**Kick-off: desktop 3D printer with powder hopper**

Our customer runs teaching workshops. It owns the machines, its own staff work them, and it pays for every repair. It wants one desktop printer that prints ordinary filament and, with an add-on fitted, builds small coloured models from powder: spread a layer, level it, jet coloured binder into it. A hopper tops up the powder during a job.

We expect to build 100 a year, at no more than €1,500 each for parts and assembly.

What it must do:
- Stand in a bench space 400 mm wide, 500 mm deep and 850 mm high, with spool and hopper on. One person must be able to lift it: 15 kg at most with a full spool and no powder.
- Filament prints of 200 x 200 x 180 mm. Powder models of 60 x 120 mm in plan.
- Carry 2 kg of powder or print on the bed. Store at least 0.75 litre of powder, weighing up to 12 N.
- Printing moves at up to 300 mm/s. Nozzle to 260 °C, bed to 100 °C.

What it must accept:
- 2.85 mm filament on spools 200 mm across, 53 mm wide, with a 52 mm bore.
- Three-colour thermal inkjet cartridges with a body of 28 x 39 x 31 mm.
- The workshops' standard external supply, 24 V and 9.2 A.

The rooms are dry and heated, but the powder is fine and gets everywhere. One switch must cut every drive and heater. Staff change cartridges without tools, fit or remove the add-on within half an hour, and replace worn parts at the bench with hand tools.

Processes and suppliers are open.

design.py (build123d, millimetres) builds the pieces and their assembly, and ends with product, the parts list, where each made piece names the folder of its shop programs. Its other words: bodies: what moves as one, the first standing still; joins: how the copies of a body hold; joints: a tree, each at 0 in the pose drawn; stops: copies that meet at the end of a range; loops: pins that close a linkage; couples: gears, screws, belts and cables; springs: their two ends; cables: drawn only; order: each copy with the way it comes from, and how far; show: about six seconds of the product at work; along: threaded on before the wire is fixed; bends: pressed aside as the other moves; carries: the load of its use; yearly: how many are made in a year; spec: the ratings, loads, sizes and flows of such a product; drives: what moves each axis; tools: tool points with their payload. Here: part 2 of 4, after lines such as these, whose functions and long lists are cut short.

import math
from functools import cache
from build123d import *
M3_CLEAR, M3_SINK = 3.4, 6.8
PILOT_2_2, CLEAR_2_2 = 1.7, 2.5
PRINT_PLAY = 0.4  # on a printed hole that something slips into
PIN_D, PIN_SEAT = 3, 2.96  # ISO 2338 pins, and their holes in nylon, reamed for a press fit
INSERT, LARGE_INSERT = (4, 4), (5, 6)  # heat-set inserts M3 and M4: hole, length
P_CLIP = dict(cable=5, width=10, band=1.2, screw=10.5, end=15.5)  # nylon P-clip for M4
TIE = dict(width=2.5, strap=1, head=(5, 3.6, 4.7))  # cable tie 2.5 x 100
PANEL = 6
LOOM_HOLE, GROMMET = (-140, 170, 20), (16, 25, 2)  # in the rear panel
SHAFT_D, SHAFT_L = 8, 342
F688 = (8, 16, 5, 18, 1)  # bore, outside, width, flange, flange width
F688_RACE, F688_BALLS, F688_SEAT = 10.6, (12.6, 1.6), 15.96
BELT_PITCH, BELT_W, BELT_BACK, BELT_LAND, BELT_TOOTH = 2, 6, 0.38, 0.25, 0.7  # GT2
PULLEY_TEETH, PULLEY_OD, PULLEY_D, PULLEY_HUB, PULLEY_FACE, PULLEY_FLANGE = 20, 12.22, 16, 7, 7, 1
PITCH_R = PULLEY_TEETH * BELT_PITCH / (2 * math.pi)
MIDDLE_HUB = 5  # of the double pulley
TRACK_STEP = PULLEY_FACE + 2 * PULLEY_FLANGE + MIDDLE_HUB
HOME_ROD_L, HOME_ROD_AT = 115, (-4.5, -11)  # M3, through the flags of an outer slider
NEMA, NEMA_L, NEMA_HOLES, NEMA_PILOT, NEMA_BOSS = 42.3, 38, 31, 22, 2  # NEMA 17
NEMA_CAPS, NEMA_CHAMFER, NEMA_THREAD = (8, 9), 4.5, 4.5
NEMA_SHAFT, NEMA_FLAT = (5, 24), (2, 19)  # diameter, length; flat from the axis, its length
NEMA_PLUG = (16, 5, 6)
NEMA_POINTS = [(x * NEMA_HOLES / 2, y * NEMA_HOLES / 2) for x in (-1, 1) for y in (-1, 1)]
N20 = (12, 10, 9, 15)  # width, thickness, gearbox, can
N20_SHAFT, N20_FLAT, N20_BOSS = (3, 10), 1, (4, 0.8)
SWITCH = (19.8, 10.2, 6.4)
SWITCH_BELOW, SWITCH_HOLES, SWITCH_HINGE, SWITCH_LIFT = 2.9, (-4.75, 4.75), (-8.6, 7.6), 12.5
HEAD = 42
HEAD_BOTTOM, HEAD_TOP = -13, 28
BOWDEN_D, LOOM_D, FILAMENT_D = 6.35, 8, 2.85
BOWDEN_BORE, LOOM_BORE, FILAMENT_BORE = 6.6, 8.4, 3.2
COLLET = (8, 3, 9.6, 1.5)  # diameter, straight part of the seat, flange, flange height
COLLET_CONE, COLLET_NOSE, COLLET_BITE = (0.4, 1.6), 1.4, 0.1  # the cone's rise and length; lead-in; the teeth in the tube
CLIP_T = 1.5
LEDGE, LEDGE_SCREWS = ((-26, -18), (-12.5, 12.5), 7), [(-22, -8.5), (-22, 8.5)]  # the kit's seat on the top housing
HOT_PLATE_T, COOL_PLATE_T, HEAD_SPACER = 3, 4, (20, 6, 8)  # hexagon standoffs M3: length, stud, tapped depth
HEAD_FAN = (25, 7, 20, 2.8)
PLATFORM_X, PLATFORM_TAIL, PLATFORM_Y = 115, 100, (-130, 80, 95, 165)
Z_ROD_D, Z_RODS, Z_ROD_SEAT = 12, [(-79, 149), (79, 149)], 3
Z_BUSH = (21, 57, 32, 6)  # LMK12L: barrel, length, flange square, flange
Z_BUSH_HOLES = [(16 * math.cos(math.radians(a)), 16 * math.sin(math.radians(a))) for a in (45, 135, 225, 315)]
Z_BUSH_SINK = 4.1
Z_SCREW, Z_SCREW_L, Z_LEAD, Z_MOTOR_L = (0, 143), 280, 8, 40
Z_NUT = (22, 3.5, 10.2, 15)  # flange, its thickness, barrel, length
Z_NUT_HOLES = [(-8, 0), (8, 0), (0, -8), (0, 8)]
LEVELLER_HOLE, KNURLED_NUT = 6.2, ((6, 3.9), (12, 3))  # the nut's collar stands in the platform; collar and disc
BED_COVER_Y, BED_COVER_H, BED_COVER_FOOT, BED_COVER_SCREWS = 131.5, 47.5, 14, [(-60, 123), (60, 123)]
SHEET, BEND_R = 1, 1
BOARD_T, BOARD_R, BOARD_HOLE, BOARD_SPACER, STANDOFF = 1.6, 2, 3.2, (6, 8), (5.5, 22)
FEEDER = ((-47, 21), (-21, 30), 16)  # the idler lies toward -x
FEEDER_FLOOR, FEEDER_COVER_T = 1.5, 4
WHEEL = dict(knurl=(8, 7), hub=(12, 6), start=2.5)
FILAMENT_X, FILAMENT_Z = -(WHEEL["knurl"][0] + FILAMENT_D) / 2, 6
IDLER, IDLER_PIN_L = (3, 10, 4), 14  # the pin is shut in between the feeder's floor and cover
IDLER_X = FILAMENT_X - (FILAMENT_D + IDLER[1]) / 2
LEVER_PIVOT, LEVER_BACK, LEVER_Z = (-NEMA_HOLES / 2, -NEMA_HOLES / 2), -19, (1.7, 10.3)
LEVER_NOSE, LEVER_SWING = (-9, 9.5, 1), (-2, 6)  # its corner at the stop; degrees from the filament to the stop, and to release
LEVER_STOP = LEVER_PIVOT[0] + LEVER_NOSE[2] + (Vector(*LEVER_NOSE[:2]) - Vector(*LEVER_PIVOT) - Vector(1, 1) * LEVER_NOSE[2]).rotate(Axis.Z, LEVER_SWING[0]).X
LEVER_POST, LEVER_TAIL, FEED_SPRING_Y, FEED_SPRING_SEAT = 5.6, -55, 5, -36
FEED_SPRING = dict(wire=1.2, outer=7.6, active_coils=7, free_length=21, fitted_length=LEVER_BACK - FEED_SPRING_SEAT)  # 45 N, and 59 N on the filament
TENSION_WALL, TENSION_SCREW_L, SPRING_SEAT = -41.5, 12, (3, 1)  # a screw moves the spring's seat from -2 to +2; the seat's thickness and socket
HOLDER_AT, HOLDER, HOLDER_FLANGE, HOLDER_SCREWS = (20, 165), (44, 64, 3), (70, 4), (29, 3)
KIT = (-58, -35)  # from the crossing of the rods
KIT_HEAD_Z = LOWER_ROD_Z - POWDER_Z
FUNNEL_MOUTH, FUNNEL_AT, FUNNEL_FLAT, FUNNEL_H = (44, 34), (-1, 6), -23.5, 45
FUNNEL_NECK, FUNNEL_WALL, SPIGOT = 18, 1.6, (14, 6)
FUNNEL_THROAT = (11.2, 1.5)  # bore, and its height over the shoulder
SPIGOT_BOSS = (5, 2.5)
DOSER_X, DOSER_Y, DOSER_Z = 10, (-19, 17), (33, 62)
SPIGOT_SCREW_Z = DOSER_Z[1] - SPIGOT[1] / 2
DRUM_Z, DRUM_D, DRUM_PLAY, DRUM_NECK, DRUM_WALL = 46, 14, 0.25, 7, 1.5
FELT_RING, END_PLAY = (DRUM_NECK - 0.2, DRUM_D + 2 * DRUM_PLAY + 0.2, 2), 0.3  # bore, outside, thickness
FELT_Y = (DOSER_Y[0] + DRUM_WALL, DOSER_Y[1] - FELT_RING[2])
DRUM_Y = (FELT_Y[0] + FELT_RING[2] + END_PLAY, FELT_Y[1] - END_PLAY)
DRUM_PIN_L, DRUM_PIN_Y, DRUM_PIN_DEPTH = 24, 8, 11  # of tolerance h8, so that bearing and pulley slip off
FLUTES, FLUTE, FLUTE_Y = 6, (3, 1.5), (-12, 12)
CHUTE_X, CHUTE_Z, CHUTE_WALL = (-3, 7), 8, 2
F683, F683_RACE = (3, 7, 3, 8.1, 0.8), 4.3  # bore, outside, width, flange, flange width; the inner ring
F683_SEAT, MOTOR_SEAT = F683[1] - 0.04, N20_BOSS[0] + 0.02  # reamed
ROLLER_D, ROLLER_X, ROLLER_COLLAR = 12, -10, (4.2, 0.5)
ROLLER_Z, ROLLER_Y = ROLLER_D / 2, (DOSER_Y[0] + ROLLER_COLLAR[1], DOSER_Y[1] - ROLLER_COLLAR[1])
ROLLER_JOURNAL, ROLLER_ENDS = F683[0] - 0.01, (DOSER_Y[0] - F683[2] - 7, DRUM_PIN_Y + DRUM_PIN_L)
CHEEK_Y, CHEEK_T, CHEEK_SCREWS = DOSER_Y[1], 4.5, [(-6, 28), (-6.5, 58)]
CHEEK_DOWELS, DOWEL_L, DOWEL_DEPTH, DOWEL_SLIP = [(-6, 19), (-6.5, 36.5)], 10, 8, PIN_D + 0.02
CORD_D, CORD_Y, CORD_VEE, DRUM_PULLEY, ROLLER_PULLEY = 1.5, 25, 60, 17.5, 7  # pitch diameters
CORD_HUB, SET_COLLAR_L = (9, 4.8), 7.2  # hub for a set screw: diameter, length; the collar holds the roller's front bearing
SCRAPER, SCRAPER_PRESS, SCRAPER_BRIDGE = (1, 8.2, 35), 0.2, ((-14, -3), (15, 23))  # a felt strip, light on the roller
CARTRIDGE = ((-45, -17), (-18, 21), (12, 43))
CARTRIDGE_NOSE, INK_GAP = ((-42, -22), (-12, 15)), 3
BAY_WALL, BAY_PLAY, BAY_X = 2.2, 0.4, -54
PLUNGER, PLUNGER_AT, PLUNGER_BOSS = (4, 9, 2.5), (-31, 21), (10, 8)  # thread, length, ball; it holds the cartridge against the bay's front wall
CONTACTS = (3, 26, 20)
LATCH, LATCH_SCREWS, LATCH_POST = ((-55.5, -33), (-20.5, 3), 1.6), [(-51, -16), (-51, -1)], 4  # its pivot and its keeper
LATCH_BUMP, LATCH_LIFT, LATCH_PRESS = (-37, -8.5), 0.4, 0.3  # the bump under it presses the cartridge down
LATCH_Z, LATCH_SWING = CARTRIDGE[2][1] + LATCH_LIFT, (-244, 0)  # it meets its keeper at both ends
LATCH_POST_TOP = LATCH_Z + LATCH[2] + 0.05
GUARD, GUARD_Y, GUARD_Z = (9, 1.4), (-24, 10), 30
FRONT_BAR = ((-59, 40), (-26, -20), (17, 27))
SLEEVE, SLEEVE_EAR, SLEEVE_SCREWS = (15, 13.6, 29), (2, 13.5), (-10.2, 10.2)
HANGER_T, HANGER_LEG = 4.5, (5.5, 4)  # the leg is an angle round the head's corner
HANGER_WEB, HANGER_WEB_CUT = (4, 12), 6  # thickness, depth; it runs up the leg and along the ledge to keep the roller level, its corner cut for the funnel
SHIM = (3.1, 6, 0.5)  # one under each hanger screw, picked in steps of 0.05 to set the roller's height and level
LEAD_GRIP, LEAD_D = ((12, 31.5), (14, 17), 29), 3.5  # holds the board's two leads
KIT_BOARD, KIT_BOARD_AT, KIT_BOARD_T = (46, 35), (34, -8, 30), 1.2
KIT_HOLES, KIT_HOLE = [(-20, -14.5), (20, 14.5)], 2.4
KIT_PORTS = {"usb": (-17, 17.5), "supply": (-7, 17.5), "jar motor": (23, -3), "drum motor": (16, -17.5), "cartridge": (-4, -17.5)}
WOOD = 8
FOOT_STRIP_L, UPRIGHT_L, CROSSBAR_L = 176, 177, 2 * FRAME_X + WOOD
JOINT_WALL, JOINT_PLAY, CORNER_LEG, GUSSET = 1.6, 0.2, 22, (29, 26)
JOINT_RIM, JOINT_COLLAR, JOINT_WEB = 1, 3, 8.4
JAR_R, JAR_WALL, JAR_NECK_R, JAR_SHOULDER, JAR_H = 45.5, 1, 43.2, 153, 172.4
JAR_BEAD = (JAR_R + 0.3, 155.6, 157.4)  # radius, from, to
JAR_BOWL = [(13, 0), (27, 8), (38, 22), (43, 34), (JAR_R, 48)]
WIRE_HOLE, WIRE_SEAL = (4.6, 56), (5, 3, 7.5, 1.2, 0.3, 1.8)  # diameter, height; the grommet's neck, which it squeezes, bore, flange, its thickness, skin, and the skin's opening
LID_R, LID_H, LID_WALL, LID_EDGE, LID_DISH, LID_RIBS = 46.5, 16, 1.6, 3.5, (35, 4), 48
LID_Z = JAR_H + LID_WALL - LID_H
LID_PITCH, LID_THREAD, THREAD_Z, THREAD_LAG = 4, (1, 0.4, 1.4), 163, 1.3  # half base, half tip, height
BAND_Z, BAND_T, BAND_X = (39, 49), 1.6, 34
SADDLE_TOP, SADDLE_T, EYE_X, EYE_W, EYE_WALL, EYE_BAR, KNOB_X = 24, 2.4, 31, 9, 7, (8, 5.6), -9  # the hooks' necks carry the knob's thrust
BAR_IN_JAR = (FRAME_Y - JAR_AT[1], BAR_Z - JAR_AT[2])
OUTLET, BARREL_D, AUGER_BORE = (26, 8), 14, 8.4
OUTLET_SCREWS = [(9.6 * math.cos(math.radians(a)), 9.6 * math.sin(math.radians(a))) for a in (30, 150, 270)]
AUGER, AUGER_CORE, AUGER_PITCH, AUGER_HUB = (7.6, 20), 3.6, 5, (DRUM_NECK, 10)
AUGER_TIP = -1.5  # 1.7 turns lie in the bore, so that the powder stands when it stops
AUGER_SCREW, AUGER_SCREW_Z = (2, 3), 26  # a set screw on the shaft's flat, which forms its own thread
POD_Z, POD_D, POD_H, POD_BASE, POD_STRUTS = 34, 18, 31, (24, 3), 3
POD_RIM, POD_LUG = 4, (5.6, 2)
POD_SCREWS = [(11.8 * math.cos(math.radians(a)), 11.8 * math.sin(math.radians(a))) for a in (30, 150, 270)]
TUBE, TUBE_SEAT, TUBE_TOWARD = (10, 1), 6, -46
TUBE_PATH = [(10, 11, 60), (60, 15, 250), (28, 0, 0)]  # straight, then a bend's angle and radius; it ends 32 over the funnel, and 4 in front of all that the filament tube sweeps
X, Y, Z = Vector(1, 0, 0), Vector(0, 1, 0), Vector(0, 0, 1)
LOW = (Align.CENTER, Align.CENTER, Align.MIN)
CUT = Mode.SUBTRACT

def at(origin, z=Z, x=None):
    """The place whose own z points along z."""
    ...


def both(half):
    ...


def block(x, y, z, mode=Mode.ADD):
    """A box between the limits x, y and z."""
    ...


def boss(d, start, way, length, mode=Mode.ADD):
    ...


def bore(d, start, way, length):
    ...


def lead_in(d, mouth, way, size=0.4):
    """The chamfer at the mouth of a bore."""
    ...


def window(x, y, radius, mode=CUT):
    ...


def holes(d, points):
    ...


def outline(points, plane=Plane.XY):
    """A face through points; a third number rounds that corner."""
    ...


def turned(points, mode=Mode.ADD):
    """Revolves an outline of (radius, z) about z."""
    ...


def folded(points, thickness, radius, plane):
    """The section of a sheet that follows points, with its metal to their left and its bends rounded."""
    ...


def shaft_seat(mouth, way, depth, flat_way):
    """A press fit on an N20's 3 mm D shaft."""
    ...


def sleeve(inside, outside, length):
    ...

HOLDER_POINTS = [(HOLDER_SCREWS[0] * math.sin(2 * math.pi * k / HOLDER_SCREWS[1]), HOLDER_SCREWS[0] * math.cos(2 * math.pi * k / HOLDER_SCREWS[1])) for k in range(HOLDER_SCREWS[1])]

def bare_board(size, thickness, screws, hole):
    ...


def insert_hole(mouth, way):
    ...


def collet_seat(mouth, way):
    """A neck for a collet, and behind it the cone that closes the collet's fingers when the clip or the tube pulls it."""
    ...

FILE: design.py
def make_bed_cover():
    with BuildPart() as cover:
        path = [(PLATFORM_Y[3], BED_COVER_H), (BED_COVER_Y, BED_COVER_H), (BED_COVER_Y, SHEET), (BED_COVER_Y - BED_COVER_FOOT, SHEET)]
        extrude(folded(path, SHEET, BEND_R, Plane.YZ), PLATFORM_TAIL, both=True)
        for x, y in Z_RODS + [Z_SCREW]:
            bore(Z_ROD_D + 3, (x, y, BED_COVER_H), -Z, SHEET)
        for x, y in BED_COVER_SCREWS:
            bore(M3_CLEAR, (x, y, 0), Z, SHEET)
    return cover.part


# ================================================================ filament feeder
def feeder_face():
    window(*FEEDER[:2], 5, Mode.ADD)
    holes(M3_CLEAR, NEMA_POINTS)


def make_feeder_housing():
    (left, _), (bottom, top), high = FEEDER
    with BuildPart() as housing:
        with BuildSketch():
            feeder_face()
            Circle(WHEEL["hub"][0] / 2 + 1, mode=CUT)
        extrude(amount=high)
        with BuildSketch(Plane.XY.offset(FEEDER_FLOOR)):
            Circle(WHEEL["hub"][0] / 2 + 1.5)
            window((-25, LEVER_STOP), (bottom - 2, 11.5), 1, Mode.ADD)  # without filament the lever rests against its right wall
            window((-12, 0), (-6.5, 6.5), 1, Mode.ADD)
        extrude(amount=high, mode=CUT)
        wide = FEED_SPRING["outer"] / 2 + 0.3
        block((TENSION_WALL, -20), (FEED_SPRING_Y - wide, FEED_SPRING_Y + wide), (FILAMENT_Z - wide, high), CUT)
        insert_hole((left, FEED_SPRING_Y, FILAMENT_Z), X)
        bore(FILAMENT_BORE + 0.2, (FILAMENT_X, bottom, FILAMENT_Z), Y, top - bottom)
        lead_in(FILAMENT_BORE + 0.2, (FILAMENT_X, bottom, FILAMENT_Z), Y, 1)
        bore(BOWDEN_BORE, (FILAMENT_X, top, FILAMENT_Z), -Y, 16)
        collet_seat(Vector(FILAMENT_X, top, FILAMENT_Z), -Y)
        boss(LEVER_POST, (*LEVER_PIVOT, 0), Z, high)
        bore(M3_CLEAR, (*LEVER_PIVOT, 0), Z, high)
    return housing.part


def make_feeder_cover():
    with BuildPart() as cover:
        with BuildSketch():
            feeder_face()
            Circle(NEMA_SHAFT[0] / 2 + 1, mode=CUT)
        extrude(amount=FEEDER_COVER_T)
        chamfer(cover.faces().sort_by(Axis.Z)[-1].outer_wire().edges(), 1)
    return cover.part


def make_feeder_lever():
    low, high = LEVER_Z
    with BuildPart() as lever:
        with BuildSketch(Plane.XY.offset(low)):
            add(outline([(LEVER_BACK, LEVER_TAIL, 2), (-14, LEVER_TAIL, 2), (-12, -16), (-12, -9), (-9, -3, 2), LEVER_NOSE, (LEVER_BACK, *LEVER_NOSE[1:])]))  # the tail is the release handle
        extrude(amount=high - low)
        boss(LEVER_POST + 3.2, (*LEVER_PIVOT, low), Z, FEEDER[2] - 0.2 - low)
        bore(LEVER_POST + PRINT_PLAY, (*LEVER_PIVOT, 0), Z, FEEDER[2])
        bore(IDLER[1] + 1.4, (IDLER_X, 0, FILAMENT_Z - IDLER[2] / 2 - 0.3), Z, IDLER[2] + 0.6)
        for way in (Z, -Z):
            boss(5, Vector(IDLER_X, 0, FILAMENT_Z) + way * IDLER[2] / 2, way, 0.3)  # lands for the inner ring
        bore(PIN_SEAT, (IDLER_X, 0, 0), Z, FEEDER[2])
    return lever.part


def make_feed_wheel():
    (knurl, knurl_h), (hub, hub_h) = WHEEL["knurl"], WHEEL["hub"]
    r, top = NEMA_SHAFT[0] / 2, knurl_h + hub_h
    with BuildPart() as wheel:
        turned([(r, 0), (knurl / 2 - 0.3, 0), (knurl / 2, 0.3), (knurl / 2, knurl_h), (hub / 2, knurl_h), (hub / 2, top), (r, top)])
        bore(3, (0, 0, knurl_h + hub_h / 2), Y, hub)  # M3
    return wheel.part


def make_spring_seat():
    """Between the feeder's spring and the tip of its tension screw; z = 0 bears the spring."""
    (thick, socket), r = SPRING_SEAT, FEED_SPRING["outer"] / 2
    pilot = r - FEED_SPRING["wire"] - PRINT_PLAY / 2
    with BuildPart() as seat:
        turned([(0, -3), (pilot - 0.5, -3), (pilot, -2.5), (pilot, 0), (r, 0), (r, thick), (0, thick)])
        bore(M3_CLEAR, (0, 0, thick), -Z, socket)
    return seat.part


def make_spool_holder():
    d, long, wall = HOLDER
    flange, thick = HOLDER_FLANGE
    with BuildPart() as holder:
        turned([(d / 2 - wall, 0), (flange / 2, 0), (flange / 2, thick), (d / 2, thick, 2), (d / 2, long), (d / 2 + 3, long + 2), (d / 2 + 3, long + 4), (d / 2 - wall, long + 4)])
        for x, y in HOLDER_POINTS:
            bore(M3_CLEAR, (x, y, 0), Z, thick)
    return holder.part


# ================================================================ powder kit on the head
HANGER_SCREWS = [(x - KIT[0], y - KIT[1]) for x, y in LEDGE_SCREWS]
KIT_POSTS = [(KIT_BOARD_AT[0] + x, KIT_BOARD_AT[1] + y) for x, y in KIT_HOLES]
PLUNGER_MOUTH = Vector(PLUNGER_AT[0], CARTRIDGE[1][1] + BAY_PLAY + PLUNGER_BOSS[1], PLUNGER_AT[1])
GUARD_SCREWS = [(GUARD_Y[0] + 9, GUARD_Z - GUARD[0] - 3.5), (GUARD_Y[1] - 5, GUARD_Z - GUARD[0] - 3.5)]


def bearing_seat(mouth, way):
    """For an F683 whose flange lies sunk in the wall's inner face."""
    bore(F683_SEAT, mouth, way, CHEEK_T)
    bore(F683[3] + PRINT_PLAY, mouth, way, F683[4])


def make_carrier():
    """Doser, roller frame, cartridge bay and board shelf in one, hung by two screws from the head's ledge."""
    (cx0, cx1), (cy0, cy1), (cz0, cz1) = CARTRIDGE
    front, rear = DOSER_Y
    head_side, head_front, head_top = -KIT[0] - HEAD / 2, -KIT[1] - HEAD / 2, KIT_HEAD_Z + HEAD_TOP + SHIM[2]
    bay_y = (cy0 - BAY_WALL, cy1 + BAY_PLAY + BAY_WALL)
    with BuildPart() as carrier:
        block(both(DOSER_X), DOSER_Y, DOSER_Z)
        block(CHUTE_X, DOSER_Y, (CHUTE_Z, DOSER_Z[0]))
        block(SCRAPER_BRIDGE[0], DOSER_Y, SCRAPER_BRIDGE[1])
        block((-DOSER_X, CHUTE_X[0]), (rear - DOWEL_DEPTH, rear), (SCRAPER_BRIDGE[1][1], DOSER_Z[0]))
        with BuildSketch(Plane.XZ.offset(-FRONT_BAR[1][0])):
            window(FRONT_BAR[0], FRONT_BAR[2], 2, Mode.ADD)
        extrude(amount=FRONT_BAR[1][0] - FRONT_BAR[1][1])
        wall = [(cx1 + 1, 26), (cx1 + 1, 1, 4), (ROLLER_X + 6, 1, 4), (CHUTE_X[1], CHUTE_Z), (CHUTE_X[1], 26)]
        extrude(outline(wall, Plane.XZ.offset(-front)), CHEEK_T, dir=-Y)

        # cartridge bay
        block((BAY_X, cx1), bay_y, (cz0 - BAY_WALL, 28))
        block((BAY_X, cx0 - CONTACTS[0]), bay_y, (cz0, LATCH_Z))
        block((cx1, SCRAPER_BRIDGE[0][0]), (bay_y[0], rear), (SCRAPER_BRIDGE[1][0], 28))
        block((cx0 - CONTACTS[0], cx1), (cy0, cy1 + BAY_PLAY), (cz0, cz1), CUT)
        block(*[(a - 0.5, b + 0.5) for a, b in CARTRIDGE_NOSE], (0, cz0), CUT)
        block((BAY_X, cx0 - CONTACTS[0]), both(8), (GUARD_Z - 1, GUARD_Z + 1), CUT)  # the flat cable's slot
        boss(PLUNGER_BOSS[0], PLUNGER_MOUTH, -Y, PLUNGER_BOSS[1])
        bore(PLUNGER[0] + PRINT_PLAY, PLUNGER_MOUTH, -Y, PLUNGER_BOSS[1])
        bore(LARGE_INSERT[0], PLUNGER_MOUTH, -Y, LARGE_INSERT[1])
        for x, y in LATCH_SCREWS:
            boss(LATCH_POST, (x, y, LATCH_Z), Z, LATCH_POST_TOP - LATCH_Z)
            bore(PILOT_2_2, (x, y, LATCH_POST_TOP), -Z, 7)
        for y, z in GUARD_SCREWS:
            bore(PILOT_2_2, (BAY_X, y, z), X, 6)

        # hanger
        (thick, flange), ledge_y = HANGER_LEG, [y - KIT[1] for y in LEDGE[1]]
        leg_x, leg_y, toe = head_side - thick, head_front - PRINT_PLAY, ledge_y[0] - PRINT_PLAY
        block((DOSER_X, head_side), (leg_y - flange, rear), (44, 58))
        angle = [(leg_x, leg_y - flange, 1.5), (head_side + thick, leg_y - flange, 1.5), (head_side + thick, leg_y), (head_side, leg_y), (head_side, toe), (leg_x, toe)]
        extrude(outline(angle, Plane.XY.offset(44)), head_top - 44, dir=Z)
        with BuildSketch(Plane.XY.offset(head_top)):
            window((leg_x, head_side), (head_front - 1, ledge_y[1]), 2, Mode.ADD)
            window((leg_x, LEDGE[0][1] - KIT[0]), ledge_y, 2, Mode.ADD)
            holes(M3_CLEAR, HANGER_SCREWS)
        extrude(amount=HANGER_T)
        web_y, web_z = (head_front + 1, ledge_y[1] - 2), (head_top + HANGER_T - HANGER_WEB[1], head_top + HANGER_T)
        web = [(web_y[0], 44), (toe, 44), (toe, web_z[0], 3), (web_y[1], web_z[0], 3), (web_y[1], web_z[1]), (web_y[0] + HANGER_WEB_CUT, web_z[1]), (web_y[0], web_z[1] - HANGER_WEB_CUT)]
        extrude(outline(web, Plane.YZ.offset(leg_x)), HANGER_WEB[0], dir=-X)

        # board shelf, and the grips of its leads
        block(*LEAD_GRIP[:2], (LEAD_GRIP[2], 44))
        for name in ("usb", "supply"):
            x, z = KIT_BOARD_AT[0] + KIT_PORTS[name][0], KIT_BOARD_AT[2] + KIT_BOARD_T + 1.6
            bore(LEAD_D, (x, LEAD_GRIP[1][0], z), Y, 4)
            block((x - 1.3, x + 1.3), LEAD_GRIP[1], (LEAD_GRIP[2], z), CUT)
        shelf = (FRONT_BAR[2][1] - 4, FRONT_BAR[2][1])
        (x0, y0), (x1, y1) = KIT_POSTS
        extrude(outline([(x0 + 8, y0), (FRONT_BAR[0][1] - 4, y0), (x1 + 3, y1 - 2), (x1 + 3, y1 + 2.5), (x1 - 4, y1 + 2.5)], Plane.XY.offset(shelf[0])), 4, dir=Z)
        with BuildSketch(Plane.XY.offset(FRONT_BAR[2][0])):
            window((8, 27), (-37, FRONT_BAR[1][0] + 2), 2, Mode.ADD)
            window((12, 23), (-33, -29), 1)
        extrude(amount=4)
        for x, y in KIT_POSTS:
            boss(5, (x, y, shelf[0]), Z, KIT_BOARD_AT[2] - shelf[0])
            bore(PILOT_2_2, (x, y, KIT_BOARD_AT[2]), -Z, 7)

        # the powder's way: socket, drum, chute
        bore(SPIGOT[0] + PRINT_PLAY, (0, 0, DOSER_Z[1]), -Z, SPIGOT[1])
        lead_in(SPIGOT[0] + PRINT_PLAY, (0, 0, DOSER_Z[1]), -Z)
        boss(SPIGOT_BOSS[0], (-DOSER_X, 0, SPIGOT_SCREW_Z), -X, SPIGOT_BOSS[1])  # a screw holds the funnel
        bore(PILOT_2_2, (0, 0, SPIGOT_SCREW_Z), -X, DOSER_X + SPIGOT_BOSS[1])
        throat = [(-5.4, DOSER_Z[1] - SPIGOT[1]), (-3.5, DRUM_Z), (3.5, DRUM_Z), (5.4, DOSER_Z[1] - SPIGOT[1])]
        extrude(outline(throat, Plane.XZ.offset(-FLUTE_Y[0])), FLUTE_Y[1] - FLUTE_Y[0], dir=Y, mode=CUT)  # open over the flutes' whole length
        bore(DRUM_D + 2 * DRUM_PLAY, (0, FELT_Y[0], DRUM_Z), Y, rear - FELT_Y[0])
        lead_in(DRUM_D + 2 * DRUM_PLAY, (0, rear, DRUM_Z), -Y)
        bore(MOTOR_SEAT, (0, front, DRUM_Z), Y, DRUM_WALL)  # centres the N20 by its boss
        block((CHUTE_X[0] + CHUTE_WALL, CHUTE_X[1] - CHUTE_WALL), (FLUTE_Y[0] - 1, FLUTE_Y[1] + 1), (0, DRUM_Z), CUT)

        # roller, scraper, and the screws and dowels of sleeve and cheek
        bearing_seat((ROLLER_X, front, ROLLER_Z), -Y)
        block((ROLLER_X - SCRAPER[0] / 2, ROLLER_X + SCRAPER[0] / 2), (rear - SCRAPER[2], rear), (ROLLER_D, ROLLER_D - SCRAPER_PRESS + SCRAPER[1]), CUT)
        for z in SLEEVE_SCREWS:
            bore(PILOT_2_2, (0, front, DRUM_Z + z), Y, 5.2)
        for x, z in CHEEK_SCREWS:
            bore(PILOT_2_2, (x, rear, z), -Y, 6)
        for x, z in CHEEK_DOWELS:
            bore(PIN_SEAT, (x, rear, z), -Y, DOWEL_DEPTH)
    return carrier.part


def make_cheek():
    """Closes the doser's rear end, and bears drum and roller; lies on y = 0."""
    left = ROLLER_X - 6
    with BuildPart() as cheek:
        extrude(outline([(left, 22, 4), (left, 1, 4), (ROLLER_X + 6, 1, 4), (DOSER_X, DOSER_Z[0], 4), (DOSER_X, DOSER_Z[1], 2), (-DOSER_X, DOSER_Z[1], 2), (-DOSER_X, DOSER_Z[0], 4)], Plane.XZ), CHEEK_T, dir=Y)
        for x, z in ((0, DRUM_Z), (ROLLER_X, ROLLER_Z)):
            bearing_seat((x, 0, z), Y)
        for x, z in CHEEK_SCREWS:
            bore(CLEAR_2_2, (x, 0, z), Y, CHEEK_T)
        for x, z in CHEEK_DOWELS:
            bore(DOWEL_SLIP, (x, 0, z), Y, CHEEK_T)
            lead_in(DOWEL_SLIP, (x, 0, z), Y)
    return cheek.part


def make_drum():
    """Fluted metering drum with a neck for a felt ring at each end; its z is the machine's y."""
    (front, rear), neck, collar = DRUM_Y, DRUM_NECK / 2, ROLLER_COLLAR[0] / 2
    start, end = FELT_Y[0] + END_PLAY, CHEEK_Y - END_PLAY
    with BuildPart() as drum:
        turned([(0, start), (neck - 0.3, start), (neck, start + 0.3), (neck, front), (DRUM_D / 2, front), (DRUM_D / 2, rear), (neck, rear), (neck, end), (collar, CHEEK_Y), (0, CHEEK_Y)])
        with BuildSketch(Plane.XY.offset(FLUTE_Y[0])):
            with PolarLocations(DRUM_D / 2 + FLUTE[0] / 2 - FLUTE[1], FLUTES):
                Circle(FLUTE[0] / 2)
        extrude(amount=FLUTE_Y[1] - FLUTE_Y[0], mode=CUT)
        shaft_seat((0, 0, start), Z, DOSER_Y[0] + N20_SHAFT[1] + 0.5 - start, Y)
        bore(PIN_SEAT, (0, 0, CHEEK_Y), -Z, DRUM_PIN_DEPTH)
    return drum.part


def make_felt_ring():
    return sleeve(*FELT_RING)


def hub_bores(start, end):
    """The bore for a 3 mm journal, and the thread of the set screw in the hub at its end."""
    bore(DOWEL_SLIP, (0, 0, start), Z, end - start)
    bore(3, (0, 1, end - CORD_HUB[1] / 2), Y, CORD_HUB[0] / 2)  # M3


def make_set_collar():
    """z = 0 lies on the inner ring of the roller's front bearing."""
    hub, face = CORD_HUB[0] / 2, SET_COLLAR_L - CORD_HUB[1]
    with BuildPart() as collar:
        turned([(0, 0), (ROLLER_COLLAR[0] / 2, 0), (3, 0.9), (3, face), (hub, face), (hub, SET_COLLAR_L), (0, SET_COLLAR_L)])
        hub_bores(0, SET_COLLAR_L)
    return collar.part


def cord_pulley(pitch):
    """A pulley with a V groove, held on a 3 mm journal by a set screw; its z is the machine's y, and its nose lies on the bearing's inner ring."""
    half = math.radians(CORD_VEE / 2)
    apex = pitch / 2 - CORD_D / 2 / math.sin(half)
    root, rim, nose = pitch / 2 - CORD_D / 2 - 0.3, (pitch + CORD_D) / 2, ROLLER_COLLAR[0] / 2
    groove = [(r, (r - apex) * math.tan(half)) for r in (rim, root)]
    start, face, back, end = CHEEK_Y + F683[2], CORD_Y - groove[0][1] - 0.9, CORD_Y + groove[0][1] + 0.9, ROLLER_ENDS[1]
    hub = CORD_HUB[0] / 2
    with BuildPart() as wheel:
        turned([(0, start), (nose, start), (3, start + 0.9), (3, face), (rim, face), *[(r, CORD_Y - s) for r, s in groove], *[(r, CORD_Y + s) for r, s in groove[::-1]], (rim, back), (hub, back), (hub, end), (0, end)])
        hub_bores(start, end)
    return wheel.part


def make_drum_pulley():
    return cord_pulley(DRUM_PULLEY)


def make_roller_pulley():
    return cord_pulley(ROLLER_PULLEY)


def make_roller():
    (front, rear), (start, end) = ROLLER_Y, ROLLER_ENDS
    (collar, collar_l), journal = ROLLER_COLLAR, ROLLER_JOURNAL / 2
    with BuildPart() as roller:
        turned([(0, start), (journal - 0.3, start), (journal, start + 0.3), (journal, front - collar_l), (collar / 2, front - collar_l), (collar / 2, front), (ROLLER_D / 2, front), (ROLLER_D / 2, rear),
                (collar / 2, rear), (collar / 2, rear + collar_l), (journal, rear + collar_l), (journal, end - 0.3), (journal - 0.3, end), (0, end)])
    return roller.part


def make_scraper():
    with BuildPart() as scraper:
        Box(SCRAPER[2], SCRAPER[1], SCRAPER[0], align=Align.MIN)
    return scraper.part


def make_motor_sleeve():
    """Holds the drum's gear motor by its flats; z points along the shaft, and z = 0 seats on the doser."""
    wide, high, long = SLEEVE
    with BuildPart() as holder:
        with BuildSketch():
            RectangleRounded(wide, high, 1)
        extrude(amount=-long)
        with BuildSketch():
            RectangleRounded(8, 2 * SLEEVE_EAR[1], 2)
            holes(CLEAR_2_2, [(0, z) for z in SLEEVE_SCREWS])
        extrude(amount=-SLEEVE_EAR[0])
        block(both((N20[0] + PRINT_PLAY) / 2), both((N20[1] + PRINT_PLAY) / 2), (-N20[2] - N20[3], 0), CUT)
        block(both(N20[0] / 2 - 1), both(3), (-long + 1.2, 0), CUT)
        for x in (-4, 4):
            bore(2, (x, 0, 0), -Z, long)  # the wires leave here
    return holder.part


def funnel_body(neck, neck_z, inset):
    """A cone from a round neck to the oval mouth, flat in front."""
    with BuildSketch(Plane.XY.offset(neck_z)) as foot:
        Ellipse(neck / 2, neck / 2 - 0.01)
    with BuildSketch(Plane.XY.offset(FUNNEL_H)) as mouth:
        with Locations(FUNNEL_AT):
            Ellipse(*(half - inset for half in FUNNEL_MOUTH))
    with BuildPart() as body:
        loft([foot.sketch, mouth.sketch])
        front = [(FUNNEL_FLAT + inset, FUNNEL_H + 1), (-FUNNEL_NECK / 2 - 1 + inset, 0), (-FUNNEL_H, 0), (-FUNNEL_H, FUNNEL_H + 1)]
        extrude(outline(front, Plane.YZ), FUNNEL_H, both=True, mode=CUT)
    return body.part


def make_funnel():
    """Its wall thickens toward the neck."""
    (spigot, long), (throat, throat_z) = SPIGOT, FUNNEL_THROAT
    with BuildPart() as funnel:
        add(funnel_body(FUNNEL_NECK, 0, 0))
        turned([(0, -long), (spigot / 2 - 0.4, -long), (spigot / 2, 0.4 - long), (spigot / 2, 0), (0, 0)])
        add(funnel_body(throat - 0.2, throat_z, FUNNEL_WALL), mode=CUT)
        bore(throat, (0, 0, -long), Z, long + throat_z + 1)
    return funnel.part


def make_latch():
    """A leaf that holds the cartridge down. Half a turn on its front post frees the cartridge, which then lifts by 26 and comes out forward under the funnel."""
    (x, y, thick), (pivot, keeper), hole = LATCH, LATCH_SCREWS, LATCH_POST + PRINT_PLAY
    bump = LATCH_LIFT + LATCH_PRESS
    with BuildPart() as latch:
        with BuildSketch():
            window(x, y, 2, Mode.ADD)
            holes(hole, [pivot])
            with BuildLine(mode=Mode.PRIVATE):
                swing = CenterArc(pivot, keeper[1] - pivot[1], 90, 35)
            SlotArc(swing, hole, mode=CUT)
        extrude(amount=thick)
        with Locations(at((*LATCH_BUMP, 0), -Z)):
            Cone(1 + 3 * bump, 1, bump, align=LOW)
    return latch.part


def make_flex_guard():
    """A clear hood over the loop of the cartridge's flat cable; x = 0 lies on the bay's wall."""
    r, wall = GUARD
    with BuildPart() as guard:
        with BuildSketch(Plane.XZ.offset(-GUARD_Y[0])):
            with Locations((0, GUARD_Z)):
                Circle(r)
                Circle(r - wall, mode=CUT)
                Rectangle(r, 2 * r, align=(Align.MIN, Align.CENTER), mode=CUT)
            with Locations((0, GUARD_Z - r + wall)):
                Rectangle(wall, 8, align=(Align.MAX, Align.MAX))
        extrude(amount=GUARD_Y[0] - GUARD_Y[1])
        block((-r, 0), (GUARD_Y[0], FRONT_BAR[1][1] + 0.3), (0, FRONT_BAR[2][1] + 0.3), CUT)
        for y, z in GUARD_SCREWS:
            bore(CLEAR_2_2, (0, y, z), -X, wall)
    return guard.part


def make_kit_board():
    return bare_board(KIT_BOARD, KIT_BOARD_T, KIT_HOLES, KIT_HOLE)


# ================================================================ wooden frame
def strip(length):
    with BuildPart() as wood:
        Box(WOOD, WOOD, length, align=LOW)
    return wood.part


def make_foot_strip():
    return strip(FOOT_STRIP_L)


def make_upright():
    return strip(UPRIGHT_L)


def make_crossbar():
    return strip(CROSSBAR_L)


def make_corner_joint():
    """From the crossing of the two strips' axes; the crossbar leaves along +x."""
    socket, half = WOOD / 2 + JOINT_PLAY, WOOD / 2 + JOINT_PLAY + JOINT_WALL
    with BuildPart() as joint:
        block(both(half), both(half), (-CORNER_LEG, half))
        block((-half, CORNER_LEG), both(half), both(half))
        extrude(outline([(half, -half), (half, JOINT_COLLAR - CORNER_LEG), (CORNER_LEG - 2, -half)], Plane.XZ), JOINT_WEB / 2, both=True)
        with BuildSketch(Plane.XY.offset(half)):
            window((-half - JOINT_RIM, CORNER_LEG), both(half + JOINT_RIM), 1.5, Mode.ADD)
        extrude(amount=-JOINT_WALL)  # the top flange
        with BuildSketch(Plane.XY.offset(-CORNER_LEG)):
            RectangleRounded(2 * (half + JOINT_RIM), 2 * (half + JOINT_RIM), 1.5)
        extrude(amount=JOINT_COLLAR)
        block((-WOOD / 2, CORNER_LEG), both(socket), both(socket), CUT)
        block(both(socket), both(socket), (-CORNER_LEG, 0), CUT)
    return joint.part


def make_foot_joint():
    """A gusset astride the foot strip; z = 0 is the strip's top."""
    socket, half = WOOD / 2 + JOINT_PLAY, WOOD / 2 + JOINT_PLAY + JOINT_WALL
    reach, high = GUSSET
    with BuildPart() as joint:
        extrude(outline([(-reach, -1.8), (reach, -1.8), (reach, 1.5), (half, high), (-half, high), (-reach, 1.5)], Plane.YZ), half, both=True)
        block(both(socket), both(reach), (-2, 0), CUT)
        block(both(socket), both(socket), (0, high), CUT)
    return joint.part


# ================================================================ jar, from the underside of its bottom
def thread_rib(radius, way, z):
    """One turn of the lid's coarse thread on a wall of that radius; way 1 points outward."""
    base, tip, high = LID_THREAD
    section = [(radius - way * 0.3, z - base), (radius, z - base), (radius + way * high, z - tip), (radius + way * high, z + tip), (radius, z + base), (radius - way * 0.3, z + base)]
    with BuildPart() as rib:
        with BuildLine() as path:
            Helix(LID_PITCH, LID_PITCH * 0.95, radius, center=(0, 0, z))
        sweep(outline([section[0], *section[2:4], section[5]], Plane.XZ), path.line, is_frenet=True)
    return rib.part


def jar_profile(inset):
    (r0, z0), *bowl = JAR_BOWL
    return [(0, inset), (r0 - inset / 3, inset)] + [(r - inset * k, z + inset * (1 - k) * 1.3, round_) for (r, z), k, round_ in zip(bowl, (0.65, 0.87, 0.96, 1), (25, 8, 8, 40))]


def make_jar():
    """A stock PET jar, drilled for the outlet and the wires."""
    with BuildPart() as jar:
        turned(jar_profile(0) + [(JAR_R, JAR_SHOULDER - 2, 2), (JAR_NECK_R, JAR_SHOULDER + 1), (JAR_NECK_R, JAR_H), (0, JAR_H)])
        turned(jar_profile(JAR_WALL) + [(JAR_R - JAR_WALL, JAR_SHOULDER - 2.5), (JAR_NECK_R - JAR_WALL, JAR_SHOULDER + 0.5), (JAR_NECK_R - JAR_WALL, JAR_H), (0, JAR_H)], CUT)
        turned([(JAR_NECK_R, JAR_BEAD[1]), (JAR_BEAD[0], JAR_BEAD[1], 0.6), (JAR_BEAD[0], JAR_BEAD[2], 0.6), (JAR_NECK_R, JAR_BEAD[2])])
        add(thread_rib(JAR_NECK_R, 1, THREAD_Z))
        bore(BARREL_D + PRINT_PLAY, (0, 0, 0), Z, JAR_WALL)
        for x, y in OUTLET_SCREWS:
            bore(CLEAR_2_2, (x, y, 0), Z, JAR_WALL)
        bore(WIRE_HOLE[0], (0, 0, WIRE_HOLE[1]), -Y, JAR_R)
    return jar.part

def make_lid():
    inner, (dish, deep) = LID_R - LID_WALL, LID_DISH
    with BuildPart() as lid:
        turned([(inner, 0), (LID_R, 0), (LID_R, LID_H, LID_EDGE), (dish + 3, LID_H, 3), (dish, LID_H - deep, 2), (0, LID_H - deep), (0, LID_H - deep - LID_WALL),
                (dish + 0.8, LID_H - deep - LID_WALL, 3), (dish + 3.8, LID_H - LID_WALL, 1.5), (inner, LID_H - LID_WALL, 1.6)])
        with BuildSketch(Plane.XY.offset(1.5)):
            with PolarLocations(LID_R + 5.8, LID_RIBS):
                Circle(6)
        extrude(amount=LID_H - LID_EDGE - 2, mode=CUT)  # grip flutes
        add(thread_rib(inner, -1, THREAD_Z - THREAD_LAG - LID_Z))
    return lid.part


def jar_skin(thick):
    return jar_profile(-thick) + [(JAR_R + thick, JAR_SHOULDER), (0, JAR_SHOULDER)]


def make_jar_band():
    """A strap across the jar's front, under the wires' grommet."""
    with BuildPart() as band:
        turned(jar_skin(BAND_T))
        block(both(BAND_X), (-2 * JAR_R, 0), BAND_Z, Mode.INTERSECT)
        turned(jar_skin(0), CUT)
    return band.part


def make_jar_bracket():
    """A saddle under and behind the jar's bowl, clamped by the outlet's screws. Its two hooks are open to the rear: with the knob loose, the full jar comes off forward."""
    y, z = BAR_IN_JAR
    socket, wide, (lip, bar) = WOOD / 2 + JOINT_PLAY, EYE_X + EYE_W / 2, EYE_BAR
    with BuildSketch(Plane.XY.offset(-SADDLE_T)) as seat:
        Circle(OUTLET[0] / 2)
        Rectangle(2 * wide, JAR_R, align=(Align.CENTER, Align.MIN))
    with BuildPart() as bracket:
        turned(jar_skin(SADDLE_T))
        extrude(seat.sketch, SADDLE_TOP + SADDLE_T, mode=Mode.INTERSECT)
        for x in both(EYE_X):
            block((x - EYE_W / 2, x + EYE_W / 2), (y - socket - EYE_WALL, y + socket + 2), (z - socket - bar, SADDLE_TOP))
        block(both(wide), (y - socket, y + socket + lip), (z - socket - bar, z - socket))  # this bar bears the knob
        turned(jar_skin(0), CUT)
        block(both(wide), (y - socket, y + socket + lip), (z - socket, z + WOOD / 2), CUT)
        insert_hole((KNOB_X, y, z - socket), -Z)
        bore(BARREL_D + PRINT_PLAY, (0, 0, 0), -Z, SADDLE_T)
        for x, y in OUTLET_SCREWS:
            bore(CLEAR_2_2, (x, y, 0), -Z, SADDLE_T)
    return bracket.part


def make_outlet():
    """Three screws draw it, the bracket and the barrel onto the jar's bottom; without them the auger unit lifts out."""
    d, high = OUTLET
    inside = BARREL_D + PRINT_PLAY
    with BuildPart() as outlet:
        turned([(inside / 2, -SADDLE_T), (inside / 2, -high), (d / 2, -high, 1.2), (d / 2, -SADDLE_T)])
        lead_in(inside, (0, 0, -SADDLE_T), -Z)
        for x, y in OUTLET_SCREWS:
            bore(CLEAR_2_2, (x, y, 0), -Z, high)
    return outlet.part


def make_auger_barrel():
    """The outlet's bore, and on three struts above it the seat of the jar's motor."""
    base, thick = POD_BASE
    tube, cap, nose = ((d + PRINT_PLAY) / 2 for d in (TUBE[0], POD_D, N20_BOSS[0]))
    felt, low = DRUM_D / 2 + DRUM_PLAY, POD_Z - thick - FELT_RING[2] - 0.4  # a felt ring on the auger's hub keeps the powder from the motor
    with BuildPart() as barrel:
        turned([(tube, -OUTLET[1]), (BARREL_D / 2, -OUTLET[1]), (BARREL_D / 2, JAR_WALL), (12, JAR_WALL), (12, 4), (BARREL_D / 2, 10), (AUGER_BORE / 2, 7),
                (AUGER_BORE / 2, TUBE_SEAT - OUTLET[1]), (tube, TUBE_SEAT - OUTLET[1])])
        with BuildSketch(Plane.XY.offset(3)):
            with PolarLocations(9.5, POD_STRUTS, 90):
                Circle(1.7)
        extrude(amount=POD_Z - 4)
        turned([(nose, POD_Z - thick), (felt, POD_Z - thick), (felt, low), (base / 2 - 2, low), (base / 2, POD_Z - thick), (base / 2, POD_Z + 2), (cap, POD_Z + POD_RIM), (cap, POD_Z), (nose, POD_Z)])
        for x, y in POD_SCREWS:
            boss(POD_LUG[0], (x, y, POD_Z - thick), Z, thick + POD_RIM)
            bore(PILOT_2_2, (x, y, POD_Z + POD_RIM), -Z, 5.5)
        bore(2 * cap, (0, 0, POD_Z), Z, POD_RIM)
        for x, y in OUTLET_SCREWS:
            boss(4.6, (x, y, JAR_WALL), Z, 9)
            bore(PILOT_2_2, (x, y, JAR_WALL), Z, 7.5)
    return barrel.part


def make_motor_cap():
    """Holds the jar's motor by its flats, and keeps the powder from its gears."""
    with BuildPart() as cap:
        turned([(0, 0), (POD_D / 2, 0), (POD_D / 2, POD_H, 3), (0, POD_H)])
        with BuildSketch(Plane.XY.offset(POD_RIM)):
            for point in POD_SCREWS:
                SlotCenterPoint(Vector(point) / 2, point, POD_LUG[0])
            holes(CLEAR_2_2, POD_SCREWS)
        extrude(amount=POD_LUG[1])
        block(both((N20[0] + PRINT_PLAY) / 2), both((N20[1] + PRINT_PLAY) / 2), (0, N20[2] + N20[3]), CUT)
        block(both(N20[0] / 2 - 1), both(3), (0, POD_H - 2), CUT)
        bore(2.2, (0, 0, POD_H - 4.5), -Y, POD_D)  # a bead of silicone round the wires, which peels off, isn't drawn
    return cap.part


def make_auger():
    d, long = AUGER
    hub, hub_h = AUGER_HUB
    top = POD_Z - POD_BASE[1] - 0.4
    with BuildSketch(Plane.XY.offset(AUGER_TIP)) as flight:
        Circle(d / 2)
        Polygon((0.5, 0), (d, -d), (d, d), align=None, mode=Mode.INTERSECT)
    with BuildPart() as auger:
        turned([(0, AUGER_TIP), (AUGER_CORE / 2, AUGER_TIP), (AUGER_CORE / 2, top - hub_h - 0.4), (hub / 2, top - hub_h + 1.5), (hub / 2, top), (0, top)])
        add(Solid.extrude_linear_with_rotation(flight.face(), (0, 0, AUGER_TIP), (0, 0, long), 360 * long / AUGER_PITCH))
        shaft_seat((0, 0, top), -Z, top - POD_Z + N20_SHAFT[1], -Y)
        bore(PILOT_2_2, (0, 0, AUGER_SCREW_Z), -Y, hub)
    return auger.part


def make_feed_tube():
    """Hangs along -z and bends toward +x."""
    with BuildPart() as tube:
        with BuildLine() as path:
            here, way = Vector(), -Z
            for straight, angle, radius in TUBE_PATH:
                Line(here, here + way * straight)
                here += way * straight
                if angle:
                    centre = here + way.cross(Y) * radius
                    middle, end = (centre + (here - centre).rotate(Axis.Y, -a) for a in (angle / 2, angle))
                    ThreePointArc(here, middle, end)
                    here, way = end, way.rotate(Axis.Y, -angle)
        with BuildSketch():
            Circle(TUBE[0] / 2)
            Circle(TUBE[0] / 2 - TUBE[1], mode=CUT)
        sweep(path=path.wire())
    return tube.part


# ================================================================ bought parts
HEADS = {"button": {2.5: (4.7, 1.3), 3: (5.7, 1.65), 4: (7.6, 2.2)}, "cap": {4: (7, 4)}, "pan": {2.2: (4.2, 1.8), 2.9: (5.5, 2.4)}}


@cache
def screw(kind, d, length):
    head, high = HEADS[kind][d]
    point = (0.8 * d, 0.1 * d) if kind == "pan" else (0.12 * d, 0.38 * d)
    crown = [(head / 2, 0.25), (head / 2 - 0.25, 0.4 * high), (0.39 * d, high)] if kind == "button" else [(head / 2, 0.6 * high), (head / 2 - 0.15 * d, high)]
    with BuildPart() as part:
        turned([(0, -length), (point[1], -length), (d / 2, point[0] - length), (d / 2, 0), (head / 2, 0), *crown, (0, high)])
        with BuildSketch(Plane.XY.offset(high)):
            RegularPolygon(d / 3, 6, major_radius=False)
        extrude(amount=-0.6 * high, mode=CUT)
    return part.part


def countersunk_screw(length):
    with BuildPart() as part:
        turned([(0, -length), (1.2, -length), (1.5, 0.3 - length), (1.5, -1.86), (3.36, 0), (0, 0)])
    return part.part


def set_screw(length, d=3):
    with BuildPart() as part:
        turned([(0, -length), (0.38 * d, -length), (d / 2, 0.12 * d - length), (d / 2, 0), (0, 0)])
        with BuildSketch():
            RegularPolygon(d / 4, 6, major_radius=False)
        extrude(amount=-0.4 * d, mode=CUT)
    return part.part


def thumb_screw(length, head, high):
    with BuildPart() as part:
        turned([(0, -length), (1.2, -length), (1.5, 0.3 - length), (1.5, 0), (head / 2, 0), (head / 2, high, 1), (0, high)])
        with BuildSketch(Plane.XY.offset(2)):
            with PolarLocations(head / 2 + 0.2, 12):
                Circle(0.5)
        extrude(amount=high, mode=CUT)
    return part.part


def nut(flats, thread, high, corners=6):
    with BuildPart() as part:
        with BuildSketch():
            RegularPolygon(flats / 2, corners, major_radius=False, rotation=45 * (corners == 4))
            Circle(thread / 2, mode=CUT)
        extrude(amount=high)
    return part.part


def make_knurled_nut():
    (collar, low), (disc, thick) = KNURLED_NUT
    with BuildPart() as part:
        turned([(1.5, 0), (collar / 2, 0), (collar / 2, low), (disc / 2, low), (disc / 2, low + thick), (1.5, low + thick)])
    return part.part


def make_lock_nut():
    with BuildPart() as part:
        add(nut(5.5, 3, 2.4))
        turned([(1.5, 2.4), (2.6, 2.4), (2.6, 3.6), (2.2, 4), (1.5, 4)])
    return part.part


def threaded_insert(thread, hole, long):
    with BuildPart() as part:
        turned([(thread / 2, -long), (hole / 2, -long), (hole / 2, 0), (thread / 2, 0)])
    return part.part


def make_head_spacer():
    long, stud, deep = HEAD_SPACER
    with BuildPart() as part:
        with BuildSketch():
            RegularPolygon(STANDOFF[0] / 2, 6, major_radius=False)
        extrude(amount=long)
        turned([(0, -stud), (1.2, -stud), (1.5, 0.3 - stud), (1.5, 0), (0, 0)])
        bore(3, (0, 0, long), -Z, deep)
    return part.part


def make_home_rod():
    with BuildPart() as rod:
        Cylinder(1.5, HOME_ROD_L, align=(Align.CENTER, Align.CENTER, Align.MAX))
        chamfer(rod.edges().sort_by(Axis.Z)[0], 0.36)
    return rod.part


def make_plunger():
    """z = 0 is the body's nose; the ball is pushed halfway in."""
    d, long, ball = PLUNGER
    with BuildPart() as plunger:
        Cylinder(d / 2, long, align=(Align.CENTER, Align.CENTER, Align.MAX))
        chamfer(plunger.edges().filter_by(GeomType.CIRCLE), 0.3)
        with Locations((0, 0, BAY_PLAY - ball / 2)):
            Sphere(ball / 2)
        block(both(d), both(0.3), (-long, 0.7 - long), CUT)
    return plunger.part


def make_p_clip():
    """Lies on z = 0; the cable runs along y, and the screw is at +x."""
    d, width, band, screw_x, end = P_CLIP.values()
    with BuildPart() as clip:
        with BuildSketch(Plane.XZ):
            Rectangle(end, 2 * band, align=Align.MIN)
            with Locations((0, band + d / 2)):
                Circle(band + d / 2)
                Circle(d / 2, mode=CUT)
        extrude(amount=width / 2, both=True)
        fillet(clip.edges().filter_by(Axis.Z).group_by(Axis.X)[-1], 0.4 * width)
        bore(4.4, (screw_x, 0, 0), Z, 2 * band)
    return clip.part


def cable_tie(span, d):
    """Drawn tight round the origin and a point along x; the head lies at +y."""
    width, strap, (long, high, wide) = TIE.values()
    with BuildPart() as tie:
        with BuildSketch():
            with Locations((span / 2, 0)):
                SlotCenterToCenter(span, d + 2 * strap)
                SlotCenterToCenter(span, d, mode=CUT)
        extrude(amount=width)
        block([span / 2 + s for s in both(long / 2)], (d / 2 + strap - 0.1, d / 2 + strap + high), [width / 2 + s for s in both(wide / 2)])
    return tie.part


def make_small_flanged_ring():
    """z = 0 is the flange's outer face."""
    _, outside, wide, flange, lip = F683
    race = F683_RACE / 2 + 0.03
    with BuildPart() as ring:
        turned([(race, 0), (flange / 2, 0), (flange / 2, lip), (outside / 2, lip), (outside / 2, wide - 0.2), (outside / 2 - 0.2, wide), (race, wide)])
    return ring.part


def make_flanged_ring():
    """z = 0 is the flange's seat; the ring stands toward +z."""
    _, outside, wide, flange, lip = F688
    with BuildPart() as ring:
        turned([(F688_RACE / 2 + 0.03, -lip), (flange / 2, -lip), (flange / 2, 0), (outside / 2, 0), (outside / 2, wide - lip - 0.3), (outside / 2 - 0.3, wide - lip), (F688_RACE / 2 + 0.03, wide - lip)])
        boss(F688_BALLS[0] + 0.06, (0, 0, (wide - F688_BALLS[1]) / 2 - lip - 0.03), Z, F688_BALLS[1] + 0.06, CUT)
    return ring.part


def make_inner_ring():
    """With its row of balls."""
    hole, _, wide, _, lip = F688
    with BuildPart() as ring:
        boss(F688_RACE, (0, 0, -lip), Z, wide)
        boss(F688_BALLS[0], (0, 0, (wide - F688_BALLS[1]) / 2 - lip), Z, F688_BALLS[1])
        bore(hole, (0, 0, -lip), Z, wide)
    return ring.part


def pulley(shaft, hub=(0, PULLEY_HUB), tracks=(PULLEY_HUB + PULLEY_FLANGE,)):
    """GT2, 20 teeth; one end lies on z = 0, and the set screw points along y."""
    with BuildPart() as part:
        boss(PULLEY_D, (0, 0, hub[0]), Z, hub[1] - hub[0])
        for z in tracks:
            boss(PULLEY_D, (0, 0, z), -Z, PULLEY_FLANGE)
            with BuildSketch(Plane.XY.offset(z)):
                Circle(PULLEY_OD / 2)
                with PolarLocations(PULLEY_OD / 2, PULLEY_TEETH):
                    Rectangle(1.5, 1.25, mode=CUT)
            extrude(amount=PULLEY_FACE)
            boss(PULLEY_D, (0, 0, z + PULLEY_FACE), Z, PULLEY_FLANGE)
        bore(shaft, (0, 0, 0), Z, 3 * PULLEY_D)
        bore(3, (0, 0, sum(hub) / 2), Y, PULLEY_D)
    return part.part


DOUBLE_HUB = (TRACK_STEP - MIDDLE_HUB, TRACK_STEP)


def make_double_pulley():
    return pulley(SHAFT_D, DOUBLE_HUB, (PULLEY_FLANGE, PULLEY_FLANGE + TRACK_STEP))


def belt(span):
    """A closed GT2 belt round two pulleys, the first at the origin and the second along x."""
    arc = math.pi * PITCH_R

    def point(s, out):
        lap, s = divmod(s, span + arc)
        turn = max(s - span, 0) / PITCH_R
        x, y = min(s, span) - span / 2 + (PITCH_R + out) * math.sin(turn), (PITCH_R + out) * math.cos(turn)
        return (span / 2 + x * (-1) ** int(lap), y * (-1) ** int(lap))

    tooth = [(-0.6, 0), (-0.35, BELT_TOOTH), (0.35, BELT_TOOTH), (0.6, 0)]
    inside = [point(k * BELT_PITCH + s, -BELT_LAND - deep) for k in range(round(2 * (span + arc) / BELT_PITCH)) for s, deep in tooth]
    with BuildPart() as part:
        with BuildSketch():
            with Locations((span / 2, 0)):
                SlotCenterToCenter(span, 2 * (PITCH_R + BELT_BACK))
            Polygon(*inside[::-1], align=None, mode=CUT)
        extrude(amount=BELT_W / 2, both=True)
    return part.part


def make_round_belt():
    """Round the drum's pulley at the origin and the roller's along x."""
    span, big, small = math.hypot(ROLLER_X, DRUM_Z - ROLLER_Z), DRUM_PULLEY / 2, ROLLER_PULLEY / 2
    sin = (big - small) / span
    cos = math.sqrt(1 - sin**2)
    a, b = (big * sin, big * cos), (span + small * sin, small * cos)
    with BuildPart() as part:
        with BuildLine() as path:
            run = Line(a, b)
            ThreePointArc(b, (span + small, 0), (b[0], -b[1]))
            Line((b[0], -b[1]), (a[0], -a[1]))
            ThreePointArc((a[0], -a[1]), (-big, 0), a)
        with BuildSketch(Plane(run @ 0, z_dir=run % 0)):
            Circle(CORD_D / 2)
        sweep(path=path.wire())
    return part.part


def stepper_slice(z0, z1, corner):
    with BuildSketch(Plane.XY.offset(z0)) as face:
        Rectangle(NEMA, NEMA)
        chamfer(face.vertices(), corner)
    extrude(face.sketch, z1 - z0)


def stepper_caps(long, shaft):
    """z = 0 is the flange's face; the plug's socket lies at -y."""
    with BuildPart() as caps:
        stepper_slice(-NEMA_CAPS[0], 0, NEMA_CHAMFER)
        stepper_slice(-long, NEMA_CAPS[1] - long, NEMA_CHAMFER)
        boss(NEMA_PILOT, (0, 0, 0), Z, NEMA_BOSS)
        bore(shaft + 0.1, (0, 0, NEMA_BOSS), -Z, NEMA_BOSS + NEMA_CAPS[0] - 1)
        bore(9, (0, 0, -long), Z, 1)
        block(both(NEMA_PLUG[0] / 2), (-NEMA / 2 - NEMA_PLUG[1], -NEMA / 2), (1.5 - long, 1.5 + NEMA_PLUG[2] - long))
        for x, y in NEMA_POINTS:
            bore(3, (x, y, 0), -Z, NEMA_THREAD)
            bore(5.6, (x, y, -long), Z, 1.2)
    return caps.part


def stepper_stator(long):
    with BuildPart() as stator:
        stepper_slice(NEMA_CAPS[1] - long, -NEMA_CAPS[0], NEMA_CHAMFER + 1.5)
    return stator.part


def make_stepper_shaft():
    d, long = NEMA_SHAFT
    with BuildPart() as shaft:
        turned([(0, 1.1 - NEMA_CAPS[0]), (d / 2, 1.1 - NEMA_CAPS[0]), (d / 2, long - 0.3), (d / 2 - 0.3, long), (0, long)])
        block(both(d), (NEMA_FLAT[0], d), (long - NEMA_FLAT[1], long), CUT)
    return shaft.part


def make_lead_screw():
    with BuildPart() as lead_screw:
        turned([(0, 1.1 - NEMA_CAPS[0]), (4, 1.1 - NEMA_CAPS[0]), (4, Z_SCREW_L - 1), (3, Z_SCREW_L), (0, Z_SCREW_L)])
    return lead_screw.part


def make_lead_nut():
    flange, thick, barrel, long = Z_NUT
    with BuildPart() as lead_nut:
        turned([(4.02, -thick), (flange / 2, -thick), (flange / 2, 0), (barrel / 2, 0), (barrel / 2, long - thick), (4.02, long - thick)])
        for x, y in Z_NUT_HOLES:
            bore(3, (x, y, 0), -Z, thick)  # M3
    return lead_nut.part


def make_z_bush():
    barrel, long, square, thick = Z_BUSH
    with BuildPart() as bush:
        with BuildSketch():
            Circle(barrel)
            Rectangle(square, square, mode=Mode.INTERSECT)
        extrude(amount=-thick)
        turned([(0, 0), (barrel / 2, 0), (barrel / 2, long - thick - 0.5), (barrel / 2 - 0.5, long - thick), (0, long - thick)])
        bore(Z_ROD_D + 0.04, (0, 0, -thick), Z, long)
        for x, y in Z_BUSH_HOLES:
            bore(4.5, (x, y, 0), -Z, thick)
            bore(7.5, (x, y, -thick), Z, Z_BUSH_SINK)
    return bush.part


def make_gear_motor():
    """z = 0 is the gearbox's front."""
    wide, thick, gears, can = N20
    with BuildPart() as motor:
        block(both(wide / 2), both(thick / 2), (-gears, 0))
        with BuildSketch(Plane.XY.offset(-gears)):
            Circle(wide / 2)
            Rectangle(wide, thick, mode=Mode.INTERSECT)
        extrude(amount=-can)
        boss(N20_BOSS[0], (0, 0, 0), Z, N20_BOSS[1])
        bore(N20_SHAFT[0] + 0.06, (0, 0, N20_BOSS[1]), -Z, 5.4)
        for x in (-4, 4):
            block((x - 0.2, x + 0.2), both(0.9), (-gears - can - 2.5, -gears - can))
    return motor.part


def make_gear_motor_shaft():
    d, long = N20_SHAFT
    with BuildPart() as shaft:
        boss(d, (0, 0, -4.5), Z, long + 4.5)
        block(both(d), (N20_FLAT, d), (1, long), CUT)
    return shaft.part


LEVER_ROOT = ([SWITCH_HINGE[0] + s for s in both(0.3)], (SWITCH_HINGE[1] - 4, SWITCH_HINGE[1]), [SWITCH[2] / 2 + s for s in both(1.8)])


def make_switch():
    """Lies on z = 0; the lever is at +y, and the tags point to -y."""
    long, high, thick = SWITCH
    with BuildPart() as case:
        block(both(long / 2), (-SWITCH_BELOW, high - SWITCH_BELOW), (0, thick))
        for x in SWITCH_HOLES:
            bore(2.5, (x, 0, 0), Z, thick)
        for x in (-8, 0.8, 8):
            block((x - 0.25, x + 0.25), (-SWITCH_BELOW - 5, -SWITCH_BELOW), (1.6, 4.8))
        block(*LEVER_ROOT, CUT)
    return case.part


def switch_lever(reach):
    with BuildPart() as lever:
        block(*LEVER_ROOT)
        with Locations(Location((*SWITCH_HINGE, SWITCH[2] / 2), (0, 0, SWITCH_LIFT))):
            Cylinder(0.3, 3.6)
            Box(reach, 0.3, 3.6, align=(Align.MIN, Align.CENTER, Align.CENTER))
    return lever.part


def make_fan():
    """The outlet face lies on z = 0."""
    side, deep, pitch, hole = HEAD_FAN
    with BuildPart() as part:
        with BuildSketch():
            RectangleRounded(side, side, 2.5)
            Circle(side / 2 - 1.2, mode=CUT)
            with GridLocations(pitch, pitch, 2, 2):
                Circle(hole / 2, mode=CUT)
        extrude(amount=deep)
        Cylinder(side / 4, deep - 0.5, align=LOW)
        with PolarLocations(side / 3, 3, 90):
            Box(side / 3 - 1, 1.5, 1, align=LOW)  # struts
        with Locations((0, 0, deep / 2 + 0.5)), PolarLocations(side / 3, 7):
            Box(side / 5, 0.6, deep - 3, rotation=(45, 0, 0))  # blades
    return part.part


def make_grommet():
    """z = 0 is the panel's outside."""
    hole, rim, lip = GROMMET
    neck = LOOM_HOLE[2] / 2
    with BuildPart() as grommet:
        turned([(hole / 2, -lip), (rim / 2, -lip, 1), (rim / 2, 0), (neck, 0), (neck, PANEL), (rim / 2, PANEL), (rim / 2, PANEL + lip, 1), (hole / 2, PANEL + lip)])
    return grommet.part


def make_wire_seal():
    """A closed grommet whose skin is pierced for the two wires; z = 0 is the jar's outside."""
    groove, hole, rim, lip, skin, opening = WIRE_SEAL
    neck, low = groove / 2, -JAR_WALL - lip
    with BuildPart() as seal:
        turned([(opening / 2, lip), (rim / 2, lip), (rim / 2, 0), (neck, 0), (neck, -JAR_WALL), (rim / 2, -JAR_WALL), (rim / 2, low), (hole / 2, low), (hole / 2, lip - skin), (opening / 2, lip - skin)])
    return seal.part


def make_collet():
    """Drawn up into its cone, with its four fingers closed on the tube."""
    (d, straight, flange, high), (rise, long) = COLLET, COLLET_CONE
    r, widest = BOWDEN_D / 2 + 0.05, -straight - long
    end = widest - COLLET_NOSE
    with BuildPart() as collet:
        turned([(r, end), (d / 2 - 0.2, end), (d / 2 + rise, widest), (d / 2, -straight), (d / 2, CLIP_T), (flange / 2, CLIP_T), (flange / 2, CLIP_T + high), (r, CLIP_T + high),
                (r, widest + 0.6), (BOWDEN_D / 2 - COLLET_BITE, widest), (r, widest)])
        with PolarLocations(0, 2, 45, 180):
            Box(flange, 1, -end, align=(Align.CENTER, Align.CENTER, Align.MAX), mode=CUT)
    return collet.part


def plain_pin(d, long):
    with BuildPart() as pin:
        Cylinder(d / 2, long, align=LOW)
        chamfer(pin.edges().filter_by(GeomType.CIRCLE), 0.2)
    return pin.part


def slab(long, wide, thick, corner=1):
    with BuildPart() as part:
        with BuildSketch():
            RectangleRounded(long, wide, corner)
        extrude(amount=thick)
    return part.part
